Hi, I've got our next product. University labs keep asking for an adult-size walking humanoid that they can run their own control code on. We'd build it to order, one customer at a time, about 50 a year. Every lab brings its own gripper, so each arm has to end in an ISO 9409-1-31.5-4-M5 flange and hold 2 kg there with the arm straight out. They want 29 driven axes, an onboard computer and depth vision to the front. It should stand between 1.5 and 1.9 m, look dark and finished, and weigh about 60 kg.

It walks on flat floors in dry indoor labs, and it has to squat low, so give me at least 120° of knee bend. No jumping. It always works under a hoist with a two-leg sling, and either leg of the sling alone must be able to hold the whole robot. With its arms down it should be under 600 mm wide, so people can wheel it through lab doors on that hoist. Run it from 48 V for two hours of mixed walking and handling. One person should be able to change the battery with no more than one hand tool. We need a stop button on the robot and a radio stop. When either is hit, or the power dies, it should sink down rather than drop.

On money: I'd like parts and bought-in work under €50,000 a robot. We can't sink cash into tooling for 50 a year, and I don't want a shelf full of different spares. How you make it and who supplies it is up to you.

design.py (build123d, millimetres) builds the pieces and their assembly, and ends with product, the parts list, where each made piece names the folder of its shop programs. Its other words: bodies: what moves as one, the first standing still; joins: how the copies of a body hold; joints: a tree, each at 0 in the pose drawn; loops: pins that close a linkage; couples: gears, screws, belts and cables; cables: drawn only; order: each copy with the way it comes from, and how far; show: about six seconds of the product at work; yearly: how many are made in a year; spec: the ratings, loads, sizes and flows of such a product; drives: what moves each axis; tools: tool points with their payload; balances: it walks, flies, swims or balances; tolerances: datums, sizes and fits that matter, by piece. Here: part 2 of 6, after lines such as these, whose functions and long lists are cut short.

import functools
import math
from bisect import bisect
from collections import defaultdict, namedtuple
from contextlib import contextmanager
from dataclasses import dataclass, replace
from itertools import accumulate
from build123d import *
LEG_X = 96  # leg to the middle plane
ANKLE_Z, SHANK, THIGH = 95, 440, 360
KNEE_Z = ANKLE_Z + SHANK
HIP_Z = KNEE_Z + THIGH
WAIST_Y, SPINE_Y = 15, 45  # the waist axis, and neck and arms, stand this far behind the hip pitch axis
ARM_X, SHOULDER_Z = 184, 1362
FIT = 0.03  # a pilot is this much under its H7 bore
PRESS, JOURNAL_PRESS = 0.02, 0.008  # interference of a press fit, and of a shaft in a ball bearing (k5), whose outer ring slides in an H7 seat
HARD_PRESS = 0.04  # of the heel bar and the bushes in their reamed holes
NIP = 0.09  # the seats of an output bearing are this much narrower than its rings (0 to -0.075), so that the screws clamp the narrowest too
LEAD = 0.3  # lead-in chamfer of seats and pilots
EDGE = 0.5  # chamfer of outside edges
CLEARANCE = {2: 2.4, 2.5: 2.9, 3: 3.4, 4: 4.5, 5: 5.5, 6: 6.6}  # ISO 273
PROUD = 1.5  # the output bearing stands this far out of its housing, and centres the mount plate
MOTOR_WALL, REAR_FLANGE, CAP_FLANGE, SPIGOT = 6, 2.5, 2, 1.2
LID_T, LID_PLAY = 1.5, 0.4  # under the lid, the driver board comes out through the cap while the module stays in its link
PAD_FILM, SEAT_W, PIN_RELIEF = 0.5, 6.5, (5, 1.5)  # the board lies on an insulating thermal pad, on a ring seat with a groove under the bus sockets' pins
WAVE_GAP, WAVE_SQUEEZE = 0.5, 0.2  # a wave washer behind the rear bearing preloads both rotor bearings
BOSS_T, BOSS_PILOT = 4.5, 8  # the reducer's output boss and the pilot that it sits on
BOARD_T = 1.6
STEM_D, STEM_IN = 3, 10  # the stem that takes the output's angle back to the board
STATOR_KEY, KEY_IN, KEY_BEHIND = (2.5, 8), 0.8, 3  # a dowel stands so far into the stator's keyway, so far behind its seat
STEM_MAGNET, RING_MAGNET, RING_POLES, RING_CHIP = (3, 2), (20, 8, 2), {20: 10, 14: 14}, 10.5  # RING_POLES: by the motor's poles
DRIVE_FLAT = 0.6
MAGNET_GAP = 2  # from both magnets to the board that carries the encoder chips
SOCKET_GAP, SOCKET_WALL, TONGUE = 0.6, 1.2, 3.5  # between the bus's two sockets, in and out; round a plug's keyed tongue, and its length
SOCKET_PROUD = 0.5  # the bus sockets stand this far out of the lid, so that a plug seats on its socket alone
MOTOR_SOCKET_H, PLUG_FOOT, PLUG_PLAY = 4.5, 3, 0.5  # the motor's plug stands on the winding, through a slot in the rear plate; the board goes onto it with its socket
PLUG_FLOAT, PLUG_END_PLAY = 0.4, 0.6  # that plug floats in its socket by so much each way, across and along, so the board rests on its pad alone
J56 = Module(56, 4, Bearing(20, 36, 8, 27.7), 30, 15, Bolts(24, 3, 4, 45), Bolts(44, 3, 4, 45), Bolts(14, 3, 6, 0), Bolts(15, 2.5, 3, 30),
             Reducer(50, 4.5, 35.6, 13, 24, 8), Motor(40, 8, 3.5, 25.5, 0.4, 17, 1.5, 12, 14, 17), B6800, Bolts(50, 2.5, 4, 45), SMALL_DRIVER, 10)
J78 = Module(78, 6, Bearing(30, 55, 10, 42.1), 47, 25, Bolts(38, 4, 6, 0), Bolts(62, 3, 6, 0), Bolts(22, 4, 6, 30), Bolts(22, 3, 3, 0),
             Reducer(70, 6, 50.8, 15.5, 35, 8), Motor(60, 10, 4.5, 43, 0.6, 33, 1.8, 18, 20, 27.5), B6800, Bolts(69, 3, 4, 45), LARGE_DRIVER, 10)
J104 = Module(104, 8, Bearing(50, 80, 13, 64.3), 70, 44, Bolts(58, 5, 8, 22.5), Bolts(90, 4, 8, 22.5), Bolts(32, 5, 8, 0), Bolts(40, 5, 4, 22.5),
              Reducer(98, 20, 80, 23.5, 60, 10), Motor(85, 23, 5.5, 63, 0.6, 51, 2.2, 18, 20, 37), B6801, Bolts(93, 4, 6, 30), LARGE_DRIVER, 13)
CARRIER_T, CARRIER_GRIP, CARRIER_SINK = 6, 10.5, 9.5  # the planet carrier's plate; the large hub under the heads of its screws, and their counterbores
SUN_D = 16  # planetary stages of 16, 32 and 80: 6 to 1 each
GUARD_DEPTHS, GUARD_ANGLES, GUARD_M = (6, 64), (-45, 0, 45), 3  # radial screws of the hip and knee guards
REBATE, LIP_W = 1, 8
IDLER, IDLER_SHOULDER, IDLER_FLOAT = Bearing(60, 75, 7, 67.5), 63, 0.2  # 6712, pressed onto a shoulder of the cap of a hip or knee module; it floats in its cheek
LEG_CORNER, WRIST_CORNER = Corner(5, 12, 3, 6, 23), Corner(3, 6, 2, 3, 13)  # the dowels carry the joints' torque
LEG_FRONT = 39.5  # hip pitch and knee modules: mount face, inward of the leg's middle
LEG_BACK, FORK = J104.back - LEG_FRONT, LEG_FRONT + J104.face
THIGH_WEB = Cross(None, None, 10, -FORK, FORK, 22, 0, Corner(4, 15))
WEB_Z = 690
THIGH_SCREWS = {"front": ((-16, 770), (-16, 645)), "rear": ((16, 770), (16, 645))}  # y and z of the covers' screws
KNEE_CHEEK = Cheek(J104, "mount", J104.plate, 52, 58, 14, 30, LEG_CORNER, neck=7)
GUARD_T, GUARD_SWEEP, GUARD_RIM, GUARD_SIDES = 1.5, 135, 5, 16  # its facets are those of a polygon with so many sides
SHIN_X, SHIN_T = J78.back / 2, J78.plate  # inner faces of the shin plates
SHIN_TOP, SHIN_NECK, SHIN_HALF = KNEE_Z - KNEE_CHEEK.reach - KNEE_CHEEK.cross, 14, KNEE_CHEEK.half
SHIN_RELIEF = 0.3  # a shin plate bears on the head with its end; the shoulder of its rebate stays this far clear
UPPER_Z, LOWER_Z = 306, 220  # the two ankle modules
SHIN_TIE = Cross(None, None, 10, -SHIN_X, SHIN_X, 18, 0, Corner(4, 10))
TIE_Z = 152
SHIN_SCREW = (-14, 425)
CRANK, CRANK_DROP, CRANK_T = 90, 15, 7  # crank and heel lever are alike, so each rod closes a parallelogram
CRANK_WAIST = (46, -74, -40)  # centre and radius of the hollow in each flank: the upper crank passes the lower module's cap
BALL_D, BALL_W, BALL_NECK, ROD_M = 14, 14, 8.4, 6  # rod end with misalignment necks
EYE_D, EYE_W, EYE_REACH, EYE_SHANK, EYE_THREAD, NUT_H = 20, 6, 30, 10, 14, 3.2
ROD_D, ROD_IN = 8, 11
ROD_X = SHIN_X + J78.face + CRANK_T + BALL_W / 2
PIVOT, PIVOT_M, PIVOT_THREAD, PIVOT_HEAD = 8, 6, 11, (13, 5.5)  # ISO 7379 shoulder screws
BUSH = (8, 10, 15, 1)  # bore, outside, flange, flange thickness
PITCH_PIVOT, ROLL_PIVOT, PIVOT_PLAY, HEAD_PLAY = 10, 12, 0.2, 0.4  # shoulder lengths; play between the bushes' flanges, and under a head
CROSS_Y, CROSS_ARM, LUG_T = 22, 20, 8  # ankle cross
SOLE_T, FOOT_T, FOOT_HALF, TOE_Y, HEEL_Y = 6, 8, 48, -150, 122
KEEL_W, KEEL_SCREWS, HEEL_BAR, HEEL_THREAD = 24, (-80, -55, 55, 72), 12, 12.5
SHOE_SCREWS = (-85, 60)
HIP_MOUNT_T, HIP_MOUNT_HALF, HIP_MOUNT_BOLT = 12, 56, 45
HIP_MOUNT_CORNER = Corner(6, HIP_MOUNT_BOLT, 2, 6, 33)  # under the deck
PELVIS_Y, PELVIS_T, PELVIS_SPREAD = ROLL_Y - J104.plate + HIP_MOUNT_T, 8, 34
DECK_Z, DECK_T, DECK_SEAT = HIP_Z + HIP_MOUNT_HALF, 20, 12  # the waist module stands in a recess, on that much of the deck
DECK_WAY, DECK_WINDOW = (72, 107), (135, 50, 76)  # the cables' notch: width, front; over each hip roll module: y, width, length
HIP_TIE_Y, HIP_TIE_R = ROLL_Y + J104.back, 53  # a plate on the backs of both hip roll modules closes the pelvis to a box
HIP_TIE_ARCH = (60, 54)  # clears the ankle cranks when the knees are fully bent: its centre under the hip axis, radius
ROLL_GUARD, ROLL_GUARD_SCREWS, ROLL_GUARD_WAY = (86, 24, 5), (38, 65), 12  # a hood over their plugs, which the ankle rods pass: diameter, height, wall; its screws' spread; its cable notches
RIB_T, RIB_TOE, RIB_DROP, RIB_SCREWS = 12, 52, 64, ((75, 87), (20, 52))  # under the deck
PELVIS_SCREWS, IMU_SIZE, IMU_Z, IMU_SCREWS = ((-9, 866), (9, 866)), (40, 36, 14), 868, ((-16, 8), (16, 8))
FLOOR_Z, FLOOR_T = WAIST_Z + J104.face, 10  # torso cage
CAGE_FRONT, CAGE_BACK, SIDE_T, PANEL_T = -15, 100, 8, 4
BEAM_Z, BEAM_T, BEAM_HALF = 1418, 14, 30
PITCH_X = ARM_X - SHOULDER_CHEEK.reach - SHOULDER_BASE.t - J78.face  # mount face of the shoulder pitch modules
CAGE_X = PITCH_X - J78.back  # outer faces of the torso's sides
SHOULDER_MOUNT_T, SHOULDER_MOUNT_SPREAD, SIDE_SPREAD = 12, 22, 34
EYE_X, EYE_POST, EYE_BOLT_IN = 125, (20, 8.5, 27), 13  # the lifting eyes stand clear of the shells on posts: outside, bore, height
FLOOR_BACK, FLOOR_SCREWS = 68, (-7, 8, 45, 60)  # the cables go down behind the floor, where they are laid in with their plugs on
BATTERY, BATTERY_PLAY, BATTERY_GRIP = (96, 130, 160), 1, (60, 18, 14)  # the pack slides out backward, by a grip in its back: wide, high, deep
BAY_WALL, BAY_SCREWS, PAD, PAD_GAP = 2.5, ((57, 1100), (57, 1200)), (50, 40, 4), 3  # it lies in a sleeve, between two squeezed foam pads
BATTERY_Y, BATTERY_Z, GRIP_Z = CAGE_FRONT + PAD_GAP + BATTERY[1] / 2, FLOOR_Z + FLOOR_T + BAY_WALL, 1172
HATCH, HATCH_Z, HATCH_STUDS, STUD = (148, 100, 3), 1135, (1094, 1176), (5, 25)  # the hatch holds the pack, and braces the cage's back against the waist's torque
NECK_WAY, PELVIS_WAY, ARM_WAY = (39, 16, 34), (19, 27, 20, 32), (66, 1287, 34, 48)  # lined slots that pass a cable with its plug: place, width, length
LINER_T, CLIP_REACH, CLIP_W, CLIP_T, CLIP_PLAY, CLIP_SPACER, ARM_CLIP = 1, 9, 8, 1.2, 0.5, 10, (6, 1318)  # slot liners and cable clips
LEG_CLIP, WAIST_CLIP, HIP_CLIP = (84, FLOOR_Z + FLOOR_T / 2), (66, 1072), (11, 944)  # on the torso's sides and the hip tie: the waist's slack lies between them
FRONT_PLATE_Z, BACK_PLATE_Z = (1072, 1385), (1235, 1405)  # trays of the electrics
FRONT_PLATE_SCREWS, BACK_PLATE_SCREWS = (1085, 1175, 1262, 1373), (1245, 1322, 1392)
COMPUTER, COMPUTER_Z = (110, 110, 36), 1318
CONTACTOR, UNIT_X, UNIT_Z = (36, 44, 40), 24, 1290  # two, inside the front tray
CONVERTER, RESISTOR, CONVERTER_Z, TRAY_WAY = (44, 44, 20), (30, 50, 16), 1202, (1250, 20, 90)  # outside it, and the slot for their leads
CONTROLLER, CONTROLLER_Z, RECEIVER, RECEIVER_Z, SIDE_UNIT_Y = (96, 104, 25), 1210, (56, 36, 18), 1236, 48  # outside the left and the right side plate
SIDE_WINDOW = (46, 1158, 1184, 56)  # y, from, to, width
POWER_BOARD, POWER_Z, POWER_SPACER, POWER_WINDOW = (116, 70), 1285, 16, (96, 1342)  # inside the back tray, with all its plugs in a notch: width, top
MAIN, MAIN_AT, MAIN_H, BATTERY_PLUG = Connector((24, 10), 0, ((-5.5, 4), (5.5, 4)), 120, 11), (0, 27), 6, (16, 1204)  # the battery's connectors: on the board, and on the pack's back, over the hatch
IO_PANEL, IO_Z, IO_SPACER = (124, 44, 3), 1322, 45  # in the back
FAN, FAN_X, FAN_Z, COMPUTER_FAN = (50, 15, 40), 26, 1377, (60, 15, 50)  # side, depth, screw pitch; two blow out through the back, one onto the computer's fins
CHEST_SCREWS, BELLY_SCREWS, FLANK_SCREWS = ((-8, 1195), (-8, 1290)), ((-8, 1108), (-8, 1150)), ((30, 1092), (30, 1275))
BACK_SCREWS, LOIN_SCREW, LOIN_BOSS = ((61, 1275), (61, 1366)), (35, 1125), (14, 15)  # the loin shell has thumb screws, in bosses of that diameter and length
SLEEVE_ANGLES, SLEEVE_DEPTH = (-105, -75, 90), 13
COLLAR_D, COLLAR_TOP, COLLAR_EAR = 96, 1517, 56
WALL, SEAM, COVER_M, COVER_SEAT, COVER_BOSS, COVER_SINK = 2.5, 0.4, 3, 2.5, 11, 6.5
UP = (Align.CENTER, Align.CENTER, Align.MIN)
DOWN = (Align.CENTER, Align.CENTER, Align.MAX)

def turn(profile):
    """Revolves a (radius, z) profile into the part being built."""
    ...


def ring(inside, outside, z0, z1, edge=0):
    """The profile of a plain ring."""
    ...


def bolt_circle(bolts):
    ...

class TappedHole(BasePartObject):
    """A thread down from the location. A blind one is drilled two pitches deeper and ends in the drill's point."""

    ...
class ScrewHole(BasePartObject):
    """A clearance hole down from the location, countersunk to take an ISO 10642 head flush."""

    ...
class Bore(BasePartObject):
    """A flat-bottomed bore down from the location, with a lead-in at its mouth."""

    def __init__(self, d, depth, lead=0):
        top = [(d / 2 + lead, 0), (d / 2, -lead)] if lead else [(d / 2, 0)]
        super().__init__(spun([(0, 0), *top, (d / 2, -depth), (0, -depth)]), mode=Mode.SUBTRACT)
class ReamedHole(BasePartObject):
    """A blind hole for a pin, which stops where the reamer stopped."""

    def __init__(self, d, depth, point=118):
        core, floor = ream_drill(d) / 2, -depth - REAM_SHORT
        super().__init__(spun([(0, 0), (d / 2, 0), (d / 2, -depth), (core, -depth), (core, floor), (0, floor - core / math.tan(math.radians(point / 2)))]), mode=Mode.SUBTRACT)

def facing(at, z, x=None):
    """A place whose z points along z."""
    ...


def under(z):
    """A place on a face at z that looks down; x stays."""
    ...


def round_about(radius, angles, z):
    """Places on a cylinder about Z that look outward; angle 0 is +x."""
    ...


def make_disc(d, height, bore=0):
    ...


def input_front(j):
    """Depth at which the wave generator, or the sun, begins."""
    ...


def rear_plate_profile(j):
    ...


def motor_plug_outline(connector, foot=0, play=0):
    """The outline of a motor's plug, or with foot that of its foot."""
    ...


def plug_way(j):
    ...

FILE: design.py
def make_rear_plate(j):
    with BuildPart() as plate:
        turn(rear_plate_profile(j))
        for bolts in (j.rear, j.cap_closing):
            with Locations((0, 0, -j.mouth)), bolt_circle(bolts):
                ScrewHole(bolts.m, REAR_FLANGE)
        with Locations(under(PAD_FILM - j.board)), bolt_circle(j.driver.screws):
            TappedHole(j.driver.screws.m, j.board - PAD_FILM - j.mouth + SPIGOT, through=True)
        extrude(plug_way(j), -j.end, mode=Mode.SUBTRACT)
        with Locations((0, j.driver.bus.row, PAD_FILM - j.board)):
            Box(j.d, *PIN_RELIEF, align=UP, mode=Mode.SUBTRACT)
    return plate.part


def make_wave_washer(b):
    return make_disc(b.d - 0.3, WAVE_GAP + WAVE_SQUEEZE, b.d - 3)


def make_board_pad(driver):
    with BuildPart() as pad:
        with BuildSketch():
            Circle(driver.d / 2)
            Circle((driver.d + 1) / 2 - SEAT_W, mode=Mode.SUBTRACT)
            with bolt_circle(driver.screws):
                Circle(CLEARANCE[driver.screws.m] / 2, mode=Mode.SUBTRACT)
            with Locations((0, driver.bus.row)):
                SlotOverall(2 * driver.bus.size[0] + SOCKET_GAP, PIN_RELIEF[0], mode=Mode.SUBTRACT)
            add(motor_plug_outline(driver.motor, play=PLUG_PLAY), mode=Mode.SUBTRACT)
        extrude(amount=PAD_FILM)
    return pad.part


def cap_profile(j):
    r, boss, room = j.d / 2, (j.driver.cap + JOURNAL_PRESS) / 2, (j.driver.d + 1) / 2
    root = [(IDLER_SHOULDER / 2, -j.back), (IDLER_SHOULDER / 2, -LEG_FRONT - FORK, LEAD), (boss, -LEG_FRONT - FORK)] if j is J104 else [(boss, -j.back)]
    return [(room, CAP_FLANGE - j.back, 0.8), (r, CAP_FLANGE - j.back, LEAD), (r, -j.back, LEAD), *root, (boss, -j.end, EDGE), (room, -j.end, LEAD)]


def bus_sockets(bus):
    """On a driver board, by their side."""
    return {side: (side * (bus.size[0] + SOCKET_GAP) / 2, -bus.row) for side in (-1, 1)}


def make_lid(driver):
    wide, deep = driver.bus.size
    with BuildPart() as lid:
        with BuildSketch():
            Circle((driver.d + 1 - LID_PLAY) / 2)
            with bolt_circle(driver.screws):
                Circle(CLEARANCE[driver.screws.m] / 2, mode=Mode.SUBTRACT)
            with Locations((0, -driver.bus.row)):
                RectangleRounded(2 * wide + SOCKET_GAP + 1, deep + 1, 2, mode=Mode.SUBTRACT)
        extrude(amount=LID_T)
    return lid.part


def make_cap(j):
    with BuildPart() as cap:
        turn(cap_profile(j))
        with Locations((0, 0, CAP_FLANGE - j.back)), bolt_circle(j.rear):
            ScrewHole(j.rear.m, CAP_FLANGE)
        with Locations(under(-j.back)), bolt_circle(j.cap_closing):
            ScrewHole(j.cap_closing.m, CAP_FLANGE, sunk=True)
    return cap.part


def make_reducer_ring(j):
    """Circular spline, or ring gear; the fine teeth are drawn as smooth faces"""
    with BuildPart() as gear:
        turn(ring(j.reducer.pitch + 0.1, j.reducer.d, -j.ring_back, -j.ring_front, LEAD))
        for bolts in (j.mount, j.closing):
            with bolt_circle(bolts):
                Hole(CLEARANCE[bolts.m] / 2)
    return gear.part


def make_flexspline(j):
    r, boss, bore, skin = j.reducer.pitch / 2 - 0.1, j.reducer.boss / 2, BOSS_PILOT / 2, 0.5
    web, lip = j.seat + 2.5, j.ring_back - 0.5
    with BuildPart() as cup:
        turn([(bore, -j.seat), (boss, -j.seat), (boss, -web), (r, -web, 1), (r, -lip), (r - skin, -lip), (r - skin, -web - skin, 0.7), (boss, -web - skin), (boss, -j.seat - BOSS_T), (bore, -j.seat - BOSS_T)])
        with bolt_circle(j.boss):
            Hole(CLEARANCE[j.boss.m] / 2)
        with Locations(under(-j.seat - BOSS_T)), bolt_circle(j.pins):
            Bore(j.pins.m, BOSS_T)
    return cup.part


def drive_bore(j):
    """Cuts the flatted bore of the reducer's input."""
    with BuildSketch(Plane.XY.offset(-j.ring_back), mode=Mode.PRIVATE) as bore:
        Circle(j.reducer.bore / 2)
        with Locations((j.reducer.bore / 2 - DRIVE_FLAT + FIT + 2, 0)):
            Rectangle(4, j.reducer.bore, mode=Mode.SUBTRACT)
    extrude(bore.sketch, j.ring_back - input_front(j), mode=Mode.SUBTRACT)
    with Locations(under(j.journal.width - j.wall)):
        Bore(j.reducer.bore, MOTOR_WALL - j.journal.width)


def make_wave_generator(j):
    r, front, back, heel = j.reducer.pitch / 2 - 0.7, input_front(j), j.ring_back - 0.5, j.wall - j.journal.width
    with BuildPart() as generator:
        turn([(0, -front), (r, -front), (r, -back), (r - 1, -back), (r - 1, 1 - back), (r - 3.5, 1 - back), (r - 3.5, -back), (6, -back), (6, -heel), (0, -heel)])
        drive_bore(j)
    return generator.part


def make_carrier(j):
    """Output carrier with the planets of both stages"""
    orbit, planet = (j.reducer.pitch + SUN_D) / 4, (j.reducer.pitch - SUN_D) / 4 - 0.1
    stages = ((j.seat + CARRIER_T + 0.5, 7.5), (input_front(j) + 0.5, 7.5))
    with BuildPart() as carrier:
        turn([(BOSS_PILOT / 2, -j.seat), (j.reducer.boss / 2, -j.seat), (j.reducer.boss / 2, -j.seat - 2), (orbit + 8, -j.seat - 2), (orbit + 8, -j.seat - CARRIER_T), (BOSS_PILOT / 2, -j.seat - CARRIER_T)])
        for front, width in stages:
            with Locations((0, 0, -front)), PolarLocations(orbit, 3, 30):
                Cylinder(planet, width, align=DOWN)
        with Locations((0, 0, -j.seat - CARRIER_T)), PolarLocations(orbit, 3, 30):
            Cylinder(4, j.reducer.length - CARRIER_T - 1, align=DOWN)
        with Locations((0, 0, -j.seat)), bolt_circle(j.boss):
            TappedHole(j.boss.m, CARRIER_T, through=True)
        with Locations(under(-j.seat - CARRIER_T)), bolt_circle(j.pins):
            Bore(j.pins.m, CARRIER_T)
    return carrier.part


def make_sun(j):
    with BuildPart() as sun:
        turn(ring(0, SUN_D, j.journal.width - j.wall, -input_front(j), LEAD))
        drive_bore(j)
    return sun.part


def make_stator(j):
    """Stack and potted end windings."""
    m, front, back = j.motor, -j.stack_front, -j.stack_back
    r, inside, coil, hollow = m.d / 2, m.inside / 2, m.d / 2 - m.rim, m.inside / 2 + 1.3
    with BuildPart() as stator:
        turn([(inside, front), (hollow, front), (hollow, front + m.overhang, 1), (coil, front + m.overhang, 1), (coil, front), (r, front),
              (r, back), (coil, back), (coil, back - m.overhang, 1), (hollow, back - m.overhang, 1), (hollow, back), (inside, back)])
        with Locations((0, 0, back)):
            with PolarLocations(inside, m.slots, 90 + 180 / m.slots):
                Box(2.4, 1.2, m.stack, align=UP, mode=Mode.SUBTRACT)  # slot mouths
            with PolarLocations(r, 2, 90):
                Box(2 * (KEY_IN + 0.2), STATOR_KEY[0] + FIT, m.stack, align=UP, mode=Mode.SUBTRACT)  # keyways, each behind a tooth
    return stator.part


def make_rotor(j):
    m = j.motor
    with BuildPart() as rotor:
        turn(ring(m.bore, m.inside - 2 * m.gap, -j.stack_back - 2, 2 - j.stack_front))
        with PolarLocations(m.inside / 2 - m.gap, m.poles):
            Box(4, 0.5, 2 * j.end, mode=Mode.SUBTRACT)  # between the magnets
    return rotor.part


def stem_length(j):
    return j.board - MAGNET_GAP - STEM_MAGNET[1] - (j.seat + 2 - STEM_IN)


def pin_holes(connector, spots):
    for x, d in connector.pins:
        with Locations(*[(u + x, v) for u, v in spots]):
            Hole(d / 2)


def make_driver_board(driver):
    with BuildPart() as board:
        Cylinder(driver.d / 2, BOARD_T, align=UP)
        with bolt_circle(driver.screws):
            Hole((driver.screws.m + 0.2) / 2)
        pin_holes(driver.bus, bus_sockets(driver.bus).values())
        pin_holes(driver.motor, [(0, driver.motor.row)])
    return board.part


def socket_height(j):
    return j.spacer + LID_T + SOCKET_PROUD


def tongue(connector, z, y=0, play=0):
    """Round at one end and square at the other."""
    wide, deep = (size - 2 * (SOCKET_WALL - play) for size in connector.size)
    with BuildSketch(Plane.XY.offset(z), mode=Mode.PRIVATE) as key, Locations((0, y)):
        SlotOverall(wide, deep)
        Rectangle(wide / 2, deep, align=(Align.MIN, Align.CENTER))
    return key.sketch


def make_socket(connector, height):
    with BuildPart() as socket:
        with BuildSketch():
            RectangleRounded(*connector.size, 1.5)
        extrude(amount=height)
        extrude(tongue(connector, height), -TONGUE - 0.3, mode=Mode.SUBTRACT)
        chamfer(socket.faces().sort_by(Axis.Z)[-1].inner_wires()[0].edges(), LEAD)
    return socket.part


def make_motor_socket(connector):
    wall = connector.size[1] / 2 - SOCKET_WALL + PLUG_FLOAT
    with BuildPart() as socket:
        with BuildSketch():
            RectangleRounded(*connector.size, 1.5)
        extrude(amount=MOTOR_SOCKET_H)
        extrude(tongue(connector, MOTOR_SOCKET_H, play=PLUG_FLOAT), -TONGUE, mode=Mode.SUBTRACT)
        for x, width in connector.pins[1:-1]:
            with Locations(*[(x, side * wall, MOTOR_SOCKET_H - 1) for side in (-1, 1)]):
                Cylinder(PLUG_FLOAT + PRESS, width, rotation=(0, 90, 0))
    return socket.part


def hood_d(connector):
    return connector.size[0] - 1


def make_plug(connector, height):
    """Its round hood holds one cable, and is set to the way that the cable leaves."""
    with BuildPart() as plug:
        turn([(0, 0), (hood_d(connector) / 2, 0), (hood_d(connector) / 2, height, 1), (0, height)])
        extrude(tongue(connector, 0), -TONGUE)
    return plug.part


def make_main_plug():
    """Its leads leave through a long side."""
    with BuildPart() as plug:
        Box(*MAIN.size, MAIN.hood, align=UP)
        chamfer(plug.edges().group_by(Axis.Z)[-1], 1)
        extrude(tongue(MAIN, 0), -TONGUE)
    return plug.part


def make_motor_plug(j):
    """The ends of the winding and of its thermistor are potted in it."""
    connector, winding, top = j.driver.motor, -j.stack_back - j.motor.overhang, MOTOR_SOCKET_H + PLUG_END_PLAY - j.board
    with BuildPart() as plug:
        extrude(Plane.XY.offset(winding) * motor_plug_outline(connector, j.motor.foot), -PLUG_FOOT)
        extrude(Plane.XY.offset(winding) * motor_plug_outline(connector), top - winding)
        extrude(tongue(connector, top, -connector.row), -TONGUE)
        chamfer(plug.edges().group_by(Axis.Z)[0], PLUG_FLOAT)
    return plug.part


# ---- Lofted bodies
def eased(rows, count):
    """Rows at even steps, on curves that pass through the given ones and never overshoot them."""
    steps = [math.hypot(b[0] - a[0], max(abs(v - u) for u, v in zip(a[1:4], b[1:4]))) for a, b in zip(rows, rows[1:])]
    rates = [[(v - u) / h for u, v in zip(a, b)] for a, b, h in zip(rows, rows[1:], steps)]
    slopes = [rates[0], *([2 * p * q / (p + q) if p * q > 0 else 0 for p, q in zip(a, b)] for a, b in zip(rates, rates[1:])), rates[-1]]
    ends, out = [0, *accumulate(steps)], []
    for s in (ends[-1] * i / (count - 1) for i in range(count)):
        k = min(bisect(ends, s), len(steps)) - 1
        t, h = (s - ends[k]) / steps[k], steps[k]
        out.append([(1 + 2 * t) * (1 - t) ** 2 * a + t * (1 - t) ** 2 * h * p + t * t * (3 - 2 * t) * b + t * t * (t - 1) * h * q for a, b, p, q in zip(rows[k], rows[k + 1], slopes[k], slopes[k + 1])])
    return out


def inset(rows, wall):
    """Rows (z, half width, front, back, ...) moved in by a wall, square to the slope of each side."""
    out = []
    for k, row in enumerate(rows):
        a, b = rows[max(k - 1, 0)], rows[min(k + 1, len(rows) - 1)]
        slopes = [(b[i] - a[i]) / (b[0] - a[0]) * sign for i, sign in ((1, 1), (2, -1), (3, 1))]
        lean = min(slopes, key=abs) if min(slopes) * max(slopes) > 0 else 0
        rise = wall * lean / math.hypot(1, lean)
        moves = [wall * math.hypot(1, slope) - rise * slope for slope in slopes]
        out.append([row[0] + rise, row[1] - moves[0], row[2] + moves[1], row[3] - moves[2], *row[4:]])
    return out


def oval(z, half, front, back, widest, front_n, back_n):
    """A section across Z. n: 2 an ellipse, 3 full, 6 nearly square."""
    points = []
    for deep, n, sign in ((front - widest, front_n, 1), (back - widest, back_n, -1)):
        fine = [Vector(sign * half * math.copysign(abs(math.cos(t)) ** (2 / n), math.cos(t)), widest + deep * abs(math.sin(t)) ** (2 / n), z) for t in (k * math.pi / 200 for k in range(201))]
        run = [0, *accumulate((b - a).length for a, b in zip(fine, fine[1:]))]
        for s in (run[-1] * k / 12 for k in range(12)):
            i = bisect(run, s) - 1
            points.append(fine[i] + (fine[i + 1] - fine[i]) * ((s - run[i]) / (run[i + 1] - run[i])))
    return Wire([Edge.make_spline(points[18:] + points[:18], periodic=True, parameters=list(range(25)))])


def facets(z, half, front, back, nose, sweep, heel, blend):
    """A section with a flat nose, swept-back cheeks, flat sides and a chamfered back; each corner is blended."""
    side = [(nose, front), (half, front + sweep), (half, back - heel), (half - heel, back)]
    corners = [Vector(x, y, z) for x, y in side + [(-x, y) for x, y in side[::-1]]]
    marks = []
    for before, corner, after in zip(corners[-1:] + corners, corners, corners[1:] + corners[:1]):
        marks.append([corner + (other - corner) * min(blend / (other - corner).length, 0.42) for other in (before, after)])
    edges = []
    for corner, (start, end), (following, _) in zip(corners, marks, marks[1:] + marks[:1]):
        edges += [Edge.make_bezier(start, corner, end), Edge.make_line(end, following)]
    return Wire(edges)


@functools.cache
def body(skin, wall=0.0):
    """The solid of a skin, or what lies a wall inside it."""
    rows = eased(skin.rows, skin.count)
    if wall:
        inner = inset(rows, wall)
        for a, b in zip(inner, rows) if skin.section is facets else ():
            a[4:7] = b[4] - 0.35 * wall, b[5] - 0.55 * wall, b[6] - 0.58 * wall
        rows = inner
    return Solid.make_loft([skin.section(*row) for row in rows])


def prism(outline, plane, start, end, radius=0):
    """An outline on a plane, run from start to end along the plane's normal; corners are rounded by radius."""
    face = Face(Wire.make_polygon([(u, v, 0) for u, v in outline]))
    if radius:
        face = face.fillet_2d(radius, face.vertices())
    return Solid.extrude(plane.offset(start) * face, plane.z_dir * (end - start))


def flowing(curves, plane, start, end):
    """Like prism, for an outline of splines that meet in corners."""
    edges = []
    for curve, following in zip(curves, curves[1:] + curves[:1]):
        points = [Vector(u, v, 0) for u, v in (*curve, following[0])]
        edges.append(Edge.make_spline(points) if len(points) > 2 else Edge.make_line(*points))
    return Solid.extrude(plane.offset(start) * Face(Wire(edges)), plane.z_dir * (end - start))


def block(x0, x1, y0, y1, z0, z1):
    return Solid.make_box(x1 - x0, y1 - y0, z1 - z0, Plane((x0, y0, z0)))


def rod(at, d, start, end):
    """A cylinder along the z of a place."""
    return Solid.make_cylinder(d / 2, end - start, Plane(at).offset(start))


FRONT, SIDE = Plane.XZ, Plane.YZ  # (x, z) with the normal forward; (y, z) with the normal to the left
Skin = namedtuple("Skin", "section count rows")


# ---- Links
def belt(circles):
    """The face inside a belt that runs counterclockwise round (x, y, radius) circles; a negative radius is a hollow."""
    runs = []
    for (x0, y0, r0), (x1, y1, r1) in zip(circles, circles[1:] + circles[:1]):
        angle = math.atan2(y1 - y0, x1 - x0) - math.acos((r0 - r1) / math.dist((x0, y0), (x1, y1)))
        out = Vector(math.cos(angle), math.sin(angle))
        runs.append((Vector(x0, y0) + out * r0, Vector(x1, y1) + out * r1))
    edges = []
    for (start, end), (following, _) in zip(runs, runs[1:] + runs[:1]):
        edges.append(Edge.make_line(start, end))
        if (following - end).length > 1e-6:
            edges.append(Edge.make_tangent_arc(end, end - start, following))
    return Face(Wire(edges))


def both_sides(circles):
    """Circles up the +x side, then their mirror images down the other; one on the middle line at either end counts once."""
    return [*circles, *[(-x, y, r) for x, y, r in circles[::-1] if x or (x, y, r) not in (circles[0], circles[-1])]]


def hollow_by(radius, half, fillet, centre=0, side=-1):
    """The hollow that blends a round head into a strip of that half width, on one side of it."""
    return (half + fillet, centre + side * (math.sqrt((radius + fillet + 0.01) ** 2 - (half + fillet) ** 2)), -fillet)


def seat(j, role, t):
    """The holes by which a plate, from z = 0 on the module's side to t, takes a module."""
    if role == "mount":
        with Locations(under(t - j.plate)):
            Bore(j.bearing.d, PROUD - NIP, LEAD)
            if j.hub < j.bearing.split:
                Bore(round(j.bearing.split) + 3, PROUD + 0.5)  # clear of the inner ring
        if t > j.plate:
            with Locations(under(0)):
                Bore(j.d + 0.4, t - j.plate)
    if role == "idler":
        with Locations(under(0)):
            Bore(IDLER.d, IDLER.width + IDLER_FLOAT, LEAD)
    with Locations((0, 0, t)):
        Bore({"mount": j.hub + 1, "output": j.pilot, "back": (IDLER_SHOULDER if j is J104 else j.driver.cap) + 0.2, "idler": IDLER.split + 2}[role], t)
        if role != "idler":
            bolts = {"mount": j.mount, "output": j.output, "back": j.rear}[role]
            with bolt_circle(bolts):
                ScrewHole(bolts.m, t, sunk=bolts.m >= 3)
        if role == "output":
            with Locations((0, j.output.pcd / 2, 0)):
                Bore(j.dowel, t)


def window(x, y0, y1, width, length=None):
    """A slot along y right through the plate; with a length it lies across."""
    with BuildSketch(mode=Mode.PRIVATE) as slot:
        with Locations((x, (y0 + y1) / 2)):
            SlotOverall(length, width) if length else SlotOverall(abs(y1 - y0) + width, width, rotation=90)
    extrude(slot.sketch, 30, both=True, mode=Mode.SUBTRACT)


def cable_way(x, y, width, length):
    window(x, y - (length - width) / 2, y + (length - width) / 2, width)


def edge_taps(m, places):
    with Locations(*places):
        TappedHole(m, 2 * m + 2)


def corner_spots(corner):
    """A corner's screws, from the middle of the cross plate's edge."""
    return [(corner.spread * (2 * k / (corner.count - 1) - 1), up) for up in sorted({0, corner.lip}) for k in range(corner.count)]


def corner_pins(corner, y=0):
    return [(side * corner.pin_spread, y) for side in (-1, 1) if corner.pin]


def pin_depth(d):
    return d + 2


def cheek_holes(corner, y, t):
    """Through a cheek, over the middle of a cross plate's edge at y."""
    with Locations(*[(x, y + up, t) for x, up in corner_spots(corner)]):
        ScrewHole(corner.m, t, sunk=True)
    for x, _ in corner_pins(corner):
        with Locations((x, y, t)):
            Bore(corner.pin, t)


def edge_holes(corner, edges):
    """edges: places in the middle of a cross plate's edges, looking out."""
    edge_taps(corner.m, [at * Pos(x, up, 0) for at in edges for x, up in corner_spots(corner)])
    for x, _ in corner_pins(corner):
        with Locations(*[at * Pos(x, 0, 0) for at in edges]):
            ReamedHole(corner.pin - PRESS, pin_depth(corner.pin))


def corner_y(c):
    """Where a cheek lies over the middle of its cross plate."""
    return -c.reach - (c.cross + c.corner.lip) / 2


def make_cheek(c):
    end, corner = c.reach + c.cross, 2
    tail = [(c.half - corner, corner - end, corner)]
    if c.neck:
        tail.append(hollow_by(c.radius, c.half, c.neck))
    with BuildPart() as cheek:
        extrude(belt(both_sides([*tail, (0, 0, c.radius)])), c.t)
        with Locations((0, -end, 0)):
            Box(4 * c.radius, 2 * c.cross, REBATE, align=UP, mode=Mode.SUBTRACT)
        seat(c.j, c.role, c.t)
        cheek_holes(c.corner, corner_y(c), c.t)
        for start, stop, width in c.windows:
            window(0, -start, -stop, width, 1.4 * c.half if start == stop else None)
        for x, down in c.taps:
            with Locations((x, -down, c.t)):
                TappedHole(COVER_M, c.t, through=True)
    return cheek.part


def make_thigh_plate(c):
    with BuildPart() as plate:
        add(make_cheek(c))
        with Locations((0, KNEE_Z - WEB_Z, 0)):
            Box(4 * c.radius, THIGH_WEB.t + 0.2, REBATE, align=UP, mode=Mode.SUBTRACT)
        cheek_holes(THIGH_WEB.corner, KNEE_Z - WEB_Z, c.t)
        with Locations(*[(y, KNEE_Z - z, c.t) for y, z in (*THIGH_SCREWS["front"], *THIGH_SCREWS["rear"])]):
            TappedHole(COVER_M, c.t, through=True)
    return plate.part


def cross_ends(c):
    return c.y0 - REBATE, c.y1 + REBATE * (1 in c.ends)


def make_cross(c):
    y0, y1 = cross_ends(c)
    near, far, middle = (c.half - 1, y0 + 1, 1), (c.half - 1, y1 - 1, 1), (0, 0, c.radius or c.half)
    side = [near, middle] if 1 not in c.ends else [near, middle, far] if c.radius else [near, far]
    if c.role == "mount":
        lobe = Vector(c.j.mount.pcd / 2, 0).rotate(Axis.Z, c.j.mount.start)
        side[1:2] = [(lobe.X, sign * lobe.Y, c.radius) for sign in (-1, 1)]
    with BuildPart() as plate:
        extrude(belt(both_sides(side)), c.t + c.corner.lip)
        if c.corner.lip:
            with Locations((0, y0 + LIP_W, c.t)):
                Box(4 * c.half, 4 * c.half, c.corner.lip, align=(Align.CENTER, Align.MIN, Align.MIN), mode=Mode.SUBTRACT)
        if c.role:
            seat(c.j, c.role, c.t)
        else:
            window(0, y0 + 24, y1 - 24, c.half - 4)
        edge_holes(c.corner, [facing((0, (y0, y1)[k], c.t / 2), (0, 2 * k - 1, 0)) for k in c.ends])
    return plate.part


def make_tie(c):
    """A cross plate with a thread in each free edge, for a cover or a cable clip."""
    with BuildPart() as tie:
        add(make_cross(c))
        edge_taps(COVER_M, [facing((side * c.half, 0, c.t / 2), (side, 0, 0)) for side in (-1, 1)])
    return tie.part


def collar_profile(j, d, skirt):
    """A mount plate by itself, for a module that is held by its back."""
    r, room = d / 2, j.d / 2 + 0.2
    rim = [(r, -skirt, EDGE), (room, -skirt, LEAD), (room, 0)] if skirt else [(r, 0, EDGE)]
    return [(j.hub / 2 + 0.5, j.plate), (r, j.plate, 1), *rim, (j.bearing.d / 2, 0, LEAD), (j.bearing.d / 2, PROUD - NIP), (j.hub / 2 + 0.5, PROUD - NIP)]


def make_collar(j, d, skirt):
    with BuildPart() as collar:
        turn(collar_profile(j, d, skirt))
        with Locations((0, 0, j.plate)), bolt_circle(j.mount):
            ScrewHole(j.mount.m, j.plate, sunk=True)
        if j is J56:
            with Locations(*round_about(d / 2, SLEEVE_ANGLES, -SLEEVE_DEPTH)):
                TappedHole(COVER_M, (d - j.d) / 2, through=True)
    return collar.part


def make_guard():
    """Faceted strip over the front of a hip or knee module."""
    ends = [Vector(2 * J104.d, 0).rotate(Axis.Z, side * GUARD_SWEEP / 2) for side in (-1, 1)]
    with BuildPart() as guard:
        top, width = Plane.XY.offset(GUARD_RIM - GUARD_DEPTHS[0]), GUARD_DEPTHS[1] - GUARD_DEPTHS[0] + 2 * GUARD_RIM
        for grow, mode in ((GUARD_T, Mode.ADD), (0, Mode.SUBTRACT)):
            with BuildSketch(top) as outline:
                RegularPolygon(J104.d / 2 + grow, GUARD_SIDES, major_radius=False, rotation=180 / GUARD_SIDES)
                fillet(outline.vertices(), GUARD_T + grow)
            extrude(amount=-width, mode=mode)
        with BuildSketch(top):
            Polygon((0, 0), *ends, align=None)
        extrude(amount=-width, mode=Mode.INTERSECT)
        with Locations(*[at for depth in GUARD_DEPTHS for at in round_about(J104.d / 2 + GUARD_T, GUARD_ANGLES, -depth)]):
            ScrewHole(GUARD_M, 2 * GUARD_T)
    return guard.part


def make_shin_head():
    """Steps down from the knee's cheeks to the shin plates; z = 0 is its underside."""
    y0, y1, neck, top = -LEG_FRONT - REBATE, LEG_BACK + REBATE, SHIN_X + REBATE, SHIN_NECK + KNEE_CHEEK.cross
    with BuildPart() as head:
        with BuildSketch(Plane.XY.offset(SHIN_NECK)), Locations((0, (y0 + y1) / 2)):
            RectangleRounded(2 * KNEE_CHEEK.half, y1 - y0, 1)
        extrude(amount=KNEE_CHEEK.cross)
        Box(2 * KNEE_CHEEK.half, 2 * neck, SHIN_NECK, align=UP)
        window(0, -5, 5, 10)
        edge_holes(LEG_CORNER, [facing((0, y, top - KNEE_CHEEK.cross / 2), (0, y, 0)) for y in (y0, y1)])
        edge_taps(COVER_M, [facing((side * KNEE_CHEEK.half, 0, SHIN_NECK / 2), (side, 0, 0)) for side in (-1, 1)])
        edge_holes(LEG_CORNER, [facing((0, y, SHIN_NECK / 2), (0, y, 0)) for y in (-neck, neck)])
    return head.part


def make_shin_plate(mount_z, back_z):
    """Takes one ankle module by its face and the other by its back; y is the height."""
    lobe = J78.d / 2
    side = [(0, ANKLE_Z, 14), (SHIN_TIE.half + 22, TIE_Z, -20), (0, LOWER_Z, lobe), (50, (UPPER_Z + LOWER_Z) / 2, -22),
            (0, UPPER_Z, lobe), hollow_by(lobe, SHIN_HALF - 5, 30, UPPER_Z, 1), (SHIN_HALF - 2, SHIN_TOP - 2, 2)]
    with BuildPart() as plate:
        extrude(belt(both_sides(side)), SHIN_T)
        with Locations((0, SHIN_TOP, 0)):
            Box(4 * lobe, 2 * (SHIN_NECK + SHIN_RELIEF), REBATE, align=UP, mode=Mode.SUBTRACT)
        with Locations((0, TIE_Z, 0)):
            Box(4 * lobe, SHIN_TIE.t + 0.2, REBATE, align=UP, mode=Mode.SUBTRACT)
        for z, role in ((mount_z, "mount"), (back_z, "back")):
            with Locations((0, z, 0)):
                seat(J78, role, SHIN_T)
        cheek_holes(LEG_CORNER, SHIN_TOP - SHIN_NECK / 2, SHIN_T)
        cheek_holes(SHIN_TIE.corner, TIE_Z, SHIN_T)
        with Locations(*[(side * SHIN_SCREW[0], SHIN_SCREW[1], SHIN_T) for side in (-1, 1)]):
            TappedHole(COVER_M, SHIN_T, through=True)
        with Locations((0, ANKLE_Z, SHIN_T)):
            Bore(BUSH[1], SHIN_T)
        window(0, UPPER_Z + 62, UPPER_Z + 98, 22)
    return plate.part


def make_crank():
    throw = math.hypot(CRANK, CRANK_DROP)
    with BuildPart() as crank:
        extrude(belt(both_sides([(0, -throw, 8), CRANK_WAIST, (0, 0, J78.head)])), CRANK_T)
        seat(J78, "output", CRANK_T)
        with Locations((0, -throw, CRANK_T)):
            TappedHole(ROD_M, CRANK_T, through=True)
    return crank.part


def rod_profile(span):
    """Between ball centres at z = 0 and span."""
    tip, neck, r = EYE_REACH - ROD_IN, EYE_REACH + NUT_H + 4, ROD_M / 2
    return [(0, tip), (r, tip, 0.7), (r, neck), (ROD_D / 2, neck, EDGE), (ROD_D / 2, span - neck, EDGE), (r, span - neck), (r, span - tip, 0.7), (0, span - tip)]


def make_rod(span):
    with BuildPart() as part:
        turn(rod_profile(span))
    return part.part

def make_rod_end():
    """The ball's bore runs along x, the shank points down."""
    with BuildPart() as eye:
        Cylinder(EYE_D / 2, EYE_W, rotation=(0, 90, 0))
        turn([(0, -BALL_D / 2), (EYE_W / 2 - 0.2, -BALL_D / 2), (EYE_W / 2 - 0.2, -11), (EYE_SHANK / 2, -16), (EYE_SHANK / 2, -EYE_REACH), (0, -EYE_REACH)])
        with Locations(under(-EYE_REACH)):
            Bore(ROD_M, EYE_THREAD)
        Sphere(BALL_D / 2 + 0.03, mode=Mode.SUBTRACT)
    return eye.part


def make_rod_end_ball():
    with BuildPart() as ball:
        Sphere(BALL_D / 2)
        Cylinder(BALL_NECK / 2, BALL_W)
        Hole(ROD_M / 2 + 0.02)
    return ball.part


def make_nut(m, flats, height):
    with BuildPart() as nut:
        with BuildSketch():
            RegularPolygon(flats / 2, 6, major_radius=False)
            Circle(m / 2, mode=Mode.SUBTRACT)
        extrude(amount=height)
    return nut.part


def make_pivot(length):
    """Shoulder screw, with the underside of its head on z = 0."""
    d, height = PIVOT_HEAD
    with BuildPart() as screw:
        turn([(0, height), (d / 2, height, EDGE), (d / 2, 0), (PIVOT / 2 - 0.015, 0), (PIVOT / 2 - 0.015, -length), (PIVOT_M / 2, -length), (PIVOT_M / 2, -length - PIVOT_THREAD, 0.7), (0, -length - PIVOT_THREAD)])
        with BuildSketch(Plane.XY.offset(height)):
            RegularPolygon(2, 6, major_radius=False)
        extrude(amount=-3, mode=Mode.SUBTRACT)
    return screw.part


def make_bush(length):
    """Its flange stands below z = 0."""
    bore, d, flange, t = BUSH
    with BuildPart() as bush:
        turn([(bore / 2 + 0.01, -t), (flange / 2, -t), (flange / 2, 0), ((d + HARD_PRESS) / 2, 0), ((d + HARD_PRESS) / 2, length - t, LEAD), (bore / 2 + 0.01, length - t)])
    return bush.part


def cross_faces():
    """The four ends of the ankle cross, and how deep each shoulder screw sinks in."""
    x = SHIN_X - BUSH[3] - PIVOT_PLAY / 2
    return [(facing((side * x, 0, 0), (side, 0, 0)), PITCH_PIVOT - SHIN_T - BUSH[3] - PIVOT_PLAY / 2 - HEAD_PLAY) for side in (-1, 1)] + \
           [(facing((0, side * (CROSS_Y - PIVOT_PLAY / 2), 0), (0, side, 0)), ROLL_PIVOT - LUG_T - BUSH[3] - PIVOT_PLAY / 2 - HEAD_PLAY) for side in (-1, 1)]


def make_ankle_cross():
    x, y, arm, r = SHIN_X - BUSH[3] - PIVOT_PLAY / 2, CROSS_Y - PIVOT_PLAY / 2, CROSS_ARM / 2, 1
    side = [(arm - r, r - y, r), (arm + 6, -arm - 6, -6), (x - r, r - arm, r), (x - r, arm - r, r), (arm + 6, arm + 6, -6), (arm - r, y - r, r)]
    with BuildPart() as cross:
        extrude(belt(both_sides(side)), arm, both=True)
        for at, sink in cross_faces():
            with Locations(at):
                Bore(PIVOT, sink)
                TappedHole(PIVOT_M, sink + PIVOT_THREAD + 0.5)
    return cross.part


def make_keel():
    """Seen from the side: x runs back, y up from the floor."""
    base, top, lug, heel = SOLE_T + FOOT_T, ANKLE_Z + 11, CROSS_Y + BUSH[3], ANKLE_Z - CRANK_DROP
    outline = [(-90, base + 1, 1), (96, base + 1, 1), (CRANK, heel, 11), (60, 52, -20), (lug + LUG_T + 12, 74, -12), (lug + LUG_T - 1, top - 1, 1), (lug + 1, top - 1, 1), (lug - 6, 76, -6), (6 - lug, 76, -6),
               (-lug - 1, top - 1, 1), (1 - lug - LUG_T, top - 1, 1), (-lug - LUG_T - 20, 66, -20), (-86, base + 12, 5)]
    with BuildPart() as keel:
        extrude(belt(outline), KEEL_W / 2, both=True)
        window(0, 42, 42, 30, 50)
        with Locations((CRANK, heel, KEEL_W / 2)):
            Bore(HEEL_BAR, KEEL_W)
        with Locations(facing((lug + LUG_T, ANKLE_Z, 0), (1, 0, 0))):
            Bore(BUSH[1], 2 * (lug + LUG_T))
        edge_taps(5, [facing((y, base, 0), (0, -1, 0)) for y in KEEL_SCREWS])
    return keel.part


def heel_bar_profile():
    end, seat_r, r = ROD_X - BALL_W / 2, (HEEL_BAR + HARD_PRESS) / 2, HEEL_BAR / 2 - 0.25
    half = [(seat_r, KEEL_W / 2), (r, KEEL_W / 2 + 1), (r, end, 1), (0, end)]
    return [(c[0], -c[1], *c[2:]) for c in half[::-1]] + half


def make_heel_bar():
    end = ROD_X - BALL_W / 2
    with BuildPart() as bar:
        turn(heel_bar_profile())
        with Locations((0, 0, end), under(-end)):
            TappedHole(ROD_M, HEEL_THREAD)
    return bar.part


def sole_outline(grow):
    return belt(both_sides([(FOOT_HALF - 40, TOE_Y + 40, 40 + grow), (FOOT_HALF - 30, HEEL_Y - 30, 30 + grow)]))


def make_foot_plate():
    """Its underside is up, as it is drilled."""
    with BuildPart() as plate:
        extrude(sole_outline(0), FOOT_T)
        with Locations(*[(0, y, FOOT_T) for y in KEEL_SCREWS]):
            ScrewHole(5, FOOT_T, sunk=True)
        edge_taps(COVER_M, [facing((side * FOOT_HALF, y, FOOT_T / 2), (side, 0, 0)) for side in (-1, 1) for y in SHOE_SCREWS])
    return plate.part


def make_sole():
    with BuildPart() as sole:
        extrude(sole_outline(7), SOLE_T)
    return sole.part


def make_hip_mount():
    half, bolt = HIP_MOUNT_HALF, HIP_MOUNT_BOLT
    with BuildPart() as plate:
        extrude(belt(both_sides([(bolt, -bolt, half - bolt), (half - 2, half - 2, 2)])), HIP_MOUNT_T)
        seat(J104, "mount", HIP_MOUNT_T)
        with Locations(*[(side * bolt, -bolt, HIP_MOUNT_T) for side in (-1, 1)]):
            TappedHole(6, HIP_MOUNT_T, through=True)
        edge_holes(HIP_MOUNT_CORNER, [facing((0, half, HIP_MOUNT_T / 2), (0, 1, 0))])
    return plate.part


def make_pelvis_back():
    """Ties the two hip mounts together; y is the height above the hip axis, z points back."""
    bolt, half = LEG_X - HIP_MOUNT_BOLT, HIP_MOUNT_HALF
    with BuildPart() as plate:
        extrude(belt(both_sides([(bolt, -HIP_MOUNT_BOLT, 9), (LEG_X, 0, -53.5), (bolt - 1, half - 9, 9)])), PELVIS_T)
        with Locations(*[(side * bolt, -HIP_MOUNT_BOLT, PELVIS_T) for side in (-1, 1)]):
            ScrewHole(6, PELVIS_T, sunk=True)
        with Locations(*[(0, half - down, PELVIS_T) for down in RIB_SCREWS[1]]):
            ScrewHole(5, PELVIS_T, sunk=True)
        with Locations(*[(x, z - HIP_Z, PELVIS_T) for x, z in PELVIS_SCREWS], *[(x, IMU_Z - HIP_Z + y, PELVIS_T) for x, y in IMU_SCREWS]):
            TappedHole(COVER_M, PELVIS_T, through=True)
        edge_taps(5, [facing((side * PELVIS_SPREAD, half, PELVIS_T / 2), (0, 1, 0)) for side in (-1, 1)])
        for side in (-1, 1):
            cable_way(side * PELVIS_WAY[0], *PELVIS_WAY[1:])
    return plate.part


def make_pelvis_rib():
    """x runs back, y up from the deck's underside."""
    with BuildPart() as rib:
        extrude(belt([(PELVIS_Y - 14, 4 - RIB_DROP, 4), (PELVIS_Y - 1, 1 - RIB_DROP, 1), (PELVIS_Y - 1, -1, 1), (RIB_TOE + 1, -1, 1), (RIB_TOE + 4, -14, 4)]), RIB_T / 2, both=True)
        edge_taps(5, [facing((y, 0, 0), (0, 1, 0)) for y in RIB_SCREWS[0]] + [facing((PELVIS_Y, -down, 0), (1, 0, 0)) for down in RIB_SCREWS[1]])
    return rib.part


def over_hips(spread, y):
    return [(side * LEG_X + out * spread, y) for side in (-1, 1) for out in (-1, 1)]


def deck_screws():
    """Thread, x and y of the countersunk screws that hold the deck down."""
    return [*[(HIP_MOUNT_CORNER.m, x, y) for x, y in over_hips(HIP_MOUNT_BOLT, PELVIS_Y - HIP_MOUNT_T / 2)],
            *[(5, 0, y) for y in RIB_SCREWS[0]], *[(5, side * PELVIS_SPREAD, PELVIS_Y + PELVIS_T / 2) for side in (-1, 1)]]


def deck_dowels():
    return over_hips(HIP_MOUNT_CORNER.pin_spread, PELVIS_Y - HIP_MOUNT_T / 2)


def hip_tie_screws():
    """In plain holes of the deck, as the modules' length sets where the tie stands."""
    return over_hips(HIP_MOUNT_BOLT, HIP_TIE_Y + PELVIS_T / 2)


def make_hip_tie():
    """y is the height above the hip axis, z points back."""
    down, arch = HIP_TIE_ARCH
    with BuildPart() as tie:
        extrude(belt(both_sides([(0, -down, -arch), (LEG_X, 0, HIP_TIE_R), (LEG_X + HIP_TIE_R - 2, HIP_MOUNT_HALF - 2, 2)])), PELVIS_T)
        for side in (-1, 1):
            with Locations((side * LEG_X, 0, 0)):
                seat(J104, "back", PELVIS_T)
            with Locations(*[(x, y, PELVIS_T) for x, y in corners(*ROLL_GUARD_SCREWS, side * LEG_X)], (side * HIP_CLIP[0], HIP_CLIP[1] - HIP_Z, PELVIS_T)):
                TappedHole(COVER_M, PELVIS_T, through=True)
        edge_taps(5, [facing((x, HIP_MOUNT_HALF, PELVIS_T / 2), (0, 1, 0)) for x, _ in hip_tie_screws()])
    return tie.part


def make_deck():
    """z = 0 is its top; y runs forward from the waist's axis."""
    wing, back, tail = LEG_X + HIP_MOUNT_BOLT, WAIST_Y - PELVIS_Y + HIP_MOUNT_T / 2, WAIST_Y - HIP_TIE_Y
    notch, root, (middle, *size) = DECK_WAY[0] / 2, WAIST_Y - DECK_WAY[1], DECK_WINDOW
    with BuildPart() as deck:
        extrude(belt(both_sides([(notch - 12, root - 12, -12), (notch + 10, tail, 10), (wing, tail, 10), (wing, back, 10), (88, back + 52, -34), (0, 0, 54)])), DECK_T)
        with Locations(under(0)):
            Bore(J104.d + 0.4, DECK_T - DECK_SEAT, LEAD)
        seat(J104, "back", DECK_T)
        for m, x, y in deck_screws():
            with Locations(under(0) * Pos(x, y - WAIST_Y, 0)):
                ScrewHole(m, DECK_T, sunk=True)
        with Locations(*[(x, WAIST_Y - y, DECK_T) for x, y in hip_tie_screws()]):
            ScrewHole(5, DECK_T)
        with Locations(*[(x, WAIST_Y - y, DECK_T) for x, y in deck_dowels()]):
            Bore(HIP_MOUNT_CORNER.pin, DECK_T)
        for side in (-1, 1):
            window(side * LEG_X, WAIST_Y - middle, WAIST_Y - middle, *size)
    return deck.part


def make_floor():
    """The torso's floor, on the waist's hub; y runs back from the waist axis."""
    half, y0, y1 = CAGE_X - SIDE_T + REBATE, CAGE_FRONT - WAIST_Y, FLOOR_BACK - WAIST_Y
    with BuildPart() as floor:
        extrude(belt(both_sides([(half - 1, y0 + 1, 1), (half - 1, y1 - 1, 1)]) + [(0, 0, 42)]), FLOOR_T)
        seat(J104, "output", FLOOR_T)
        edge_taps(4, [facing((side * half, y - WAIST_Y, FLOOR_T / 2), (side, 0, 0)) for side in (-1, 1) for y in FLOOR_SCREWS])
    return floor.part


def side_unit(side):
    """What a side plate carries outside: its name, its place, and those of its screws."""
    name, z, holes = ("Motion controller", CONTROLLER_Z, case_screws(CONTROLLER)) if side > 0 else ("Stop receiver", RECEIVER_Z, unit_screws(RECEIVER))
    at = facing((side * CAGE_X, SIDE_UNIT_Y, z), (side, 0, 0))
    return name, at, [at * Pos(u, v, 0) * under(-SIDE_T) for u, v in holes]


def make_side_plate(side):
    """z = 0 is the outer face, which the shoulder module stands on; y is the height."""
    def at(y, z, depth=0):
        return (-side * (y - SPINE_Y), z - SHOULDER_Z, depth)

    x0, x1 = sorted(at(y, 0)[0] for y in (CAGE_FRONT, CAGE_BACK))
    y0, y1 = FLOOR_Z - SHOULDER_Z, BEAM_Z - SHOULDER_Z
    with BuildPart() as plate:
        extrude(belt([(x0 + 2, y0 + 2, 2), (x1 - 2, y0 + 2, 2), (x1 - 14, y1 - 14, 14), (x0 + 14, y1 - 14, 14)]), SIDE_T)
        with Locations((0, y0, SIDE_T)):
            Box(4 * x1, 2 * FLOOR_T, REBATE, align=DOWN, mode=Mode.SUBTRACT)
        seat(J78, "back", SIDE_T)
        with Locations(*[Pos(*at(y, FLOOR_Z + FLOOR_T / 2)) * under(0) for y in FLOOR_SCREWS], *[at(screw.position.Y, screw.position.Z, SIDE_T) for screw in side_unit(side)[2]]):
            ScrewHole(4, SIDE_T, sunk=True)
        with Locations(*[at(y, z, SIDE_T) for y, z in (*CHEST_SCREWS, *BELLY_SCREWS, *FLANK_SCREWS, ARM_CLIP, LEG_CLIP, WAIST_CLIP)]):
            TappedHole(COVER_M, SIDE_T, through=True)
        middle, low, high, width = SIDE_WINDOW
        window(at(middle, 0)[0], low - SHOULDER_Z, high - SHOULDER_Z, width)
        cable_way(*at(*ARM_WAY[:2])[:2], *ARM_WAY[2:])
        edge_taps(4, [facing((x, y1, SIDE_T / 2), (0, 1, 0)) for x in (-SIDE_SPREAD, SIDE_SPREAD)])
        for m, y, heights in ((4, CAGE_FRONT, FRONT_PLATE_SCREWS), (4, CAGE_BACK, BACK_PLATE_SCREWS), (STUD[0], CAGE_BACK, HATCH_STUDS)):
            edge_taps(m, [facing(at(y, z, SIDE_T / 2), (at(y, z)[0], 0, 0)) for z in heights])
    return plate.part


def make_shoulder_mount():
    top = BEAM_Z - SHOULDER_Z
    with BuildPart() as plate:
        extrude(belt(both_sides([(0, 0, 43), (BEAM_HALF - 2, top - 2, 2)])), SHOULDER_MOUNT_T)
        seat(J78, "mount", SHOULDER_MOUNT_T)
        edge_taps(5, [facing((side * SHOULDER_MOUNT_SPREAD, top, SHOULDER_MOUNT_T / 2), (0, 1, 0)) for side in (-1, 1)])
    return plate.part


def beam_screws():
    return [*[(4, side * (CAGE_X - SIDE_T / 2), y) for side in (-1, 1) for y in (-SIDE_SPREAD, SIDE_SPREAD)],
            *[(5, side * (PITCH_X + J78.plate - SHOULDER_MOUNT_T / 2), y) for side in (-1, 1) for y in (-SHOULDER_MOUNT_SPREAD, SHOULDER_MOUNT_SPREAD)]]


def make_beam():
    end = PITCH_X + J78.plate + 2
    with BuildPart() as beam:
        extrude(belt(both_sides([(0, -2, 52), (CAGE_X - 4, -SIDE_SPREAD, 9), (end - 6, 6 - BEAM_HALF, 6), (end - 6, BEAM_HALF - 6, 6), (CAGE_X - 4, SIDE_SPREAD, 9), (0, 2, 52)])), BEAM_T)
        seat(J56, "mount", BEAM_T)
        for m, x, y in beam_screws():
            with Locations((x, y, BEAM_T)):
                ScrewHole(m, BEAM_T, sunk=True)
        with Locations((-EYE_X, 0, BEAM_T), (EYE_X, 0, BEAM_T)):
            TappedHole(8, BEAM_T, through=True)
        with Locations((-COLLAR_EAR, 0, BEAM_T), (COLLAR_EAR, 0, BEAM_T)):
            TappedHole(COVER_M, BEAM_T, through=True)
        for y in (-NECK_WAY[0], NECK_WAY[0]):
            window(0, y, y, *NECK_WAY[1:])
    return beam.part


def corners(width, height, x=0, y=0):
    return [(x + a * width / 2, y + b * height / 2) for a in (-1, 1) for b in (-1, 1)]


def case_screws(size, x=0, z=0):
    return corners(size[0] - 10, size[1] - 10, x, z)


def unit_screws(size, x=0, z=0, hand=1):
    """A small unit is held by two screws, across its corners."""
    return case_screws(size, x, z)[::3] if hand > 0 else case_screws(size, x, z)[1:3]


def tray(heights, screws_at):
    with BuildSketch(mode=Mode.PRIVATE) as outline:
        with Locations((0, sum(heights) / 2)):
            RectangleRounded(2 * CAGE_X, heights[1] - heights[0], 6)
    extrude(outline.sketch, PANEL_T)
    with Locations(*[(side * (CAGE_X - SIDE_T / 2), z, PANEL_T) for side in (-1, 1) for z in screws_at]):
        ScrewHole(4, PANEL_T)


def tray_units(face):
    """The small units on the front tray's outside (1) or inside (-1): name, size, x and z."""
    if face > 0:
        return [("Converter", CONVERTER, UNIT_X, CONVERTER_Z), ("Brake resistor", RESISTOR, -UNIT_X, CONVERTER_Z)]
    return [("Contactor", CONTACTOR, UNIT_X, UNIT_Z), ("Brake contactor", CONTACTOR, -UNIT_X, UNIT_Z)]


def make_front_tray():
    """z points forward."""
    with BuildPart() as plate:
        tray(FRONT_PLATE_Z, FRONT_PLATE_SCREWS)
        for face, heads in ((1, under(0)), (-1, Pos(0, 0, PANEL_T))):
            with Locations(*[Pos(x, z, 0) * heads for _, *unit in tray_units(face) for x, z in unit_screws(*unit)]):
                ScrewHole(4, PANEL_T, sunk=True)
        with Locations(*[(x, z, PANEL_T) for x, z in case_screws(COMPUTER, 0, COMPUTER_Z)]):
            ScrewHole(4, PANEL_T)
        with Locations(*[(x, z, PANEL_T) for x, z in both_ways(BAY_SCREWS)]):
            TappedHole(COVER_M, PANEL_T, through=True)
        window(0, 1345, 1345, 34, 70)
        window(0, TRAY_WAY[0], *TRAY_WAY)
    return plate.part


def make_back_tray():
    """z points back."""
    with BuildPart() as plate:
        tray(BACK_PLATE_Z, BACK_PLATE_SCREWS)
        tapped = [*case_screws(POWER_BOARD, 0, POWER_Z), *case_screws(IO_PANEL, 0, IO_Z),
                  *[p for side in (-1, 1) for p in corners(FAN[2], FAN[2], side * FAN_X, FAN_Z)[::3]], *both_ways(BACK_SCREWS)]
        with Locations(*[(x, z, PANEL_T) for x, z in tapped]):
            TappedHole(COVER_M, PANEL_T, through=True)
        with Locations((-FAN_X, FAN_Z, PANEL_T), (FAN_X, FAN_Z, PANEL_T)):
            Bore(FAN[0] - 3, PANEL_T)
        wide, top = POWER_WINDOW
        with BuildSketch(), Locations((0, BACK_PLATE_Z[0])):
            RectangleRounded(wide, 2 * (top - BACK_PLATE_Z[0]), 6)
        extrude(amount=PANEL_T, mode=Mode.SUBTRACT)
    return plate.part


def make_battery_bay():
    """Guides the pack, and keeps it off the cables. It stands on the front tray, at z = 0; y is the height."""
    wide, high, length = BATTERY[0] + 2 * BATTERY_PLAY, BATTERY[2] + BATTERY_PLAY, CAGE_BACK - CAGE_FRONT - 2
    with BuildPart() as bay:
        with BuildSketch(), Locations((0, BATTERY_Z + high / 2)):
            RectangleRounded(wide + 2 * BAY_WALL, high + 2 * BAY_WALL, 2 * BAY_WALL)
            RectangleRounded(wide, high, BAY_WALL, mode=Mode.SUBTRACT)
        extrude(amount=length)
        chamfer(bay.faces().sort_by(Axis.Z)[-1].inner_wires()[0].edges(), BAY_WALL - 1)
        with BuildSketch(), Locations(*both_ways(BAY_SCREWS)):
            RectangleRounded(COVER_BOSS + 0.5, 2 * COVER_BOSS, 0.2)
            Circle(CLEARANCE[COVER_M] / 2, mode=Mode.SUBTRACT)
        extrude(amount=COVER_SEAT)
    return bay.part
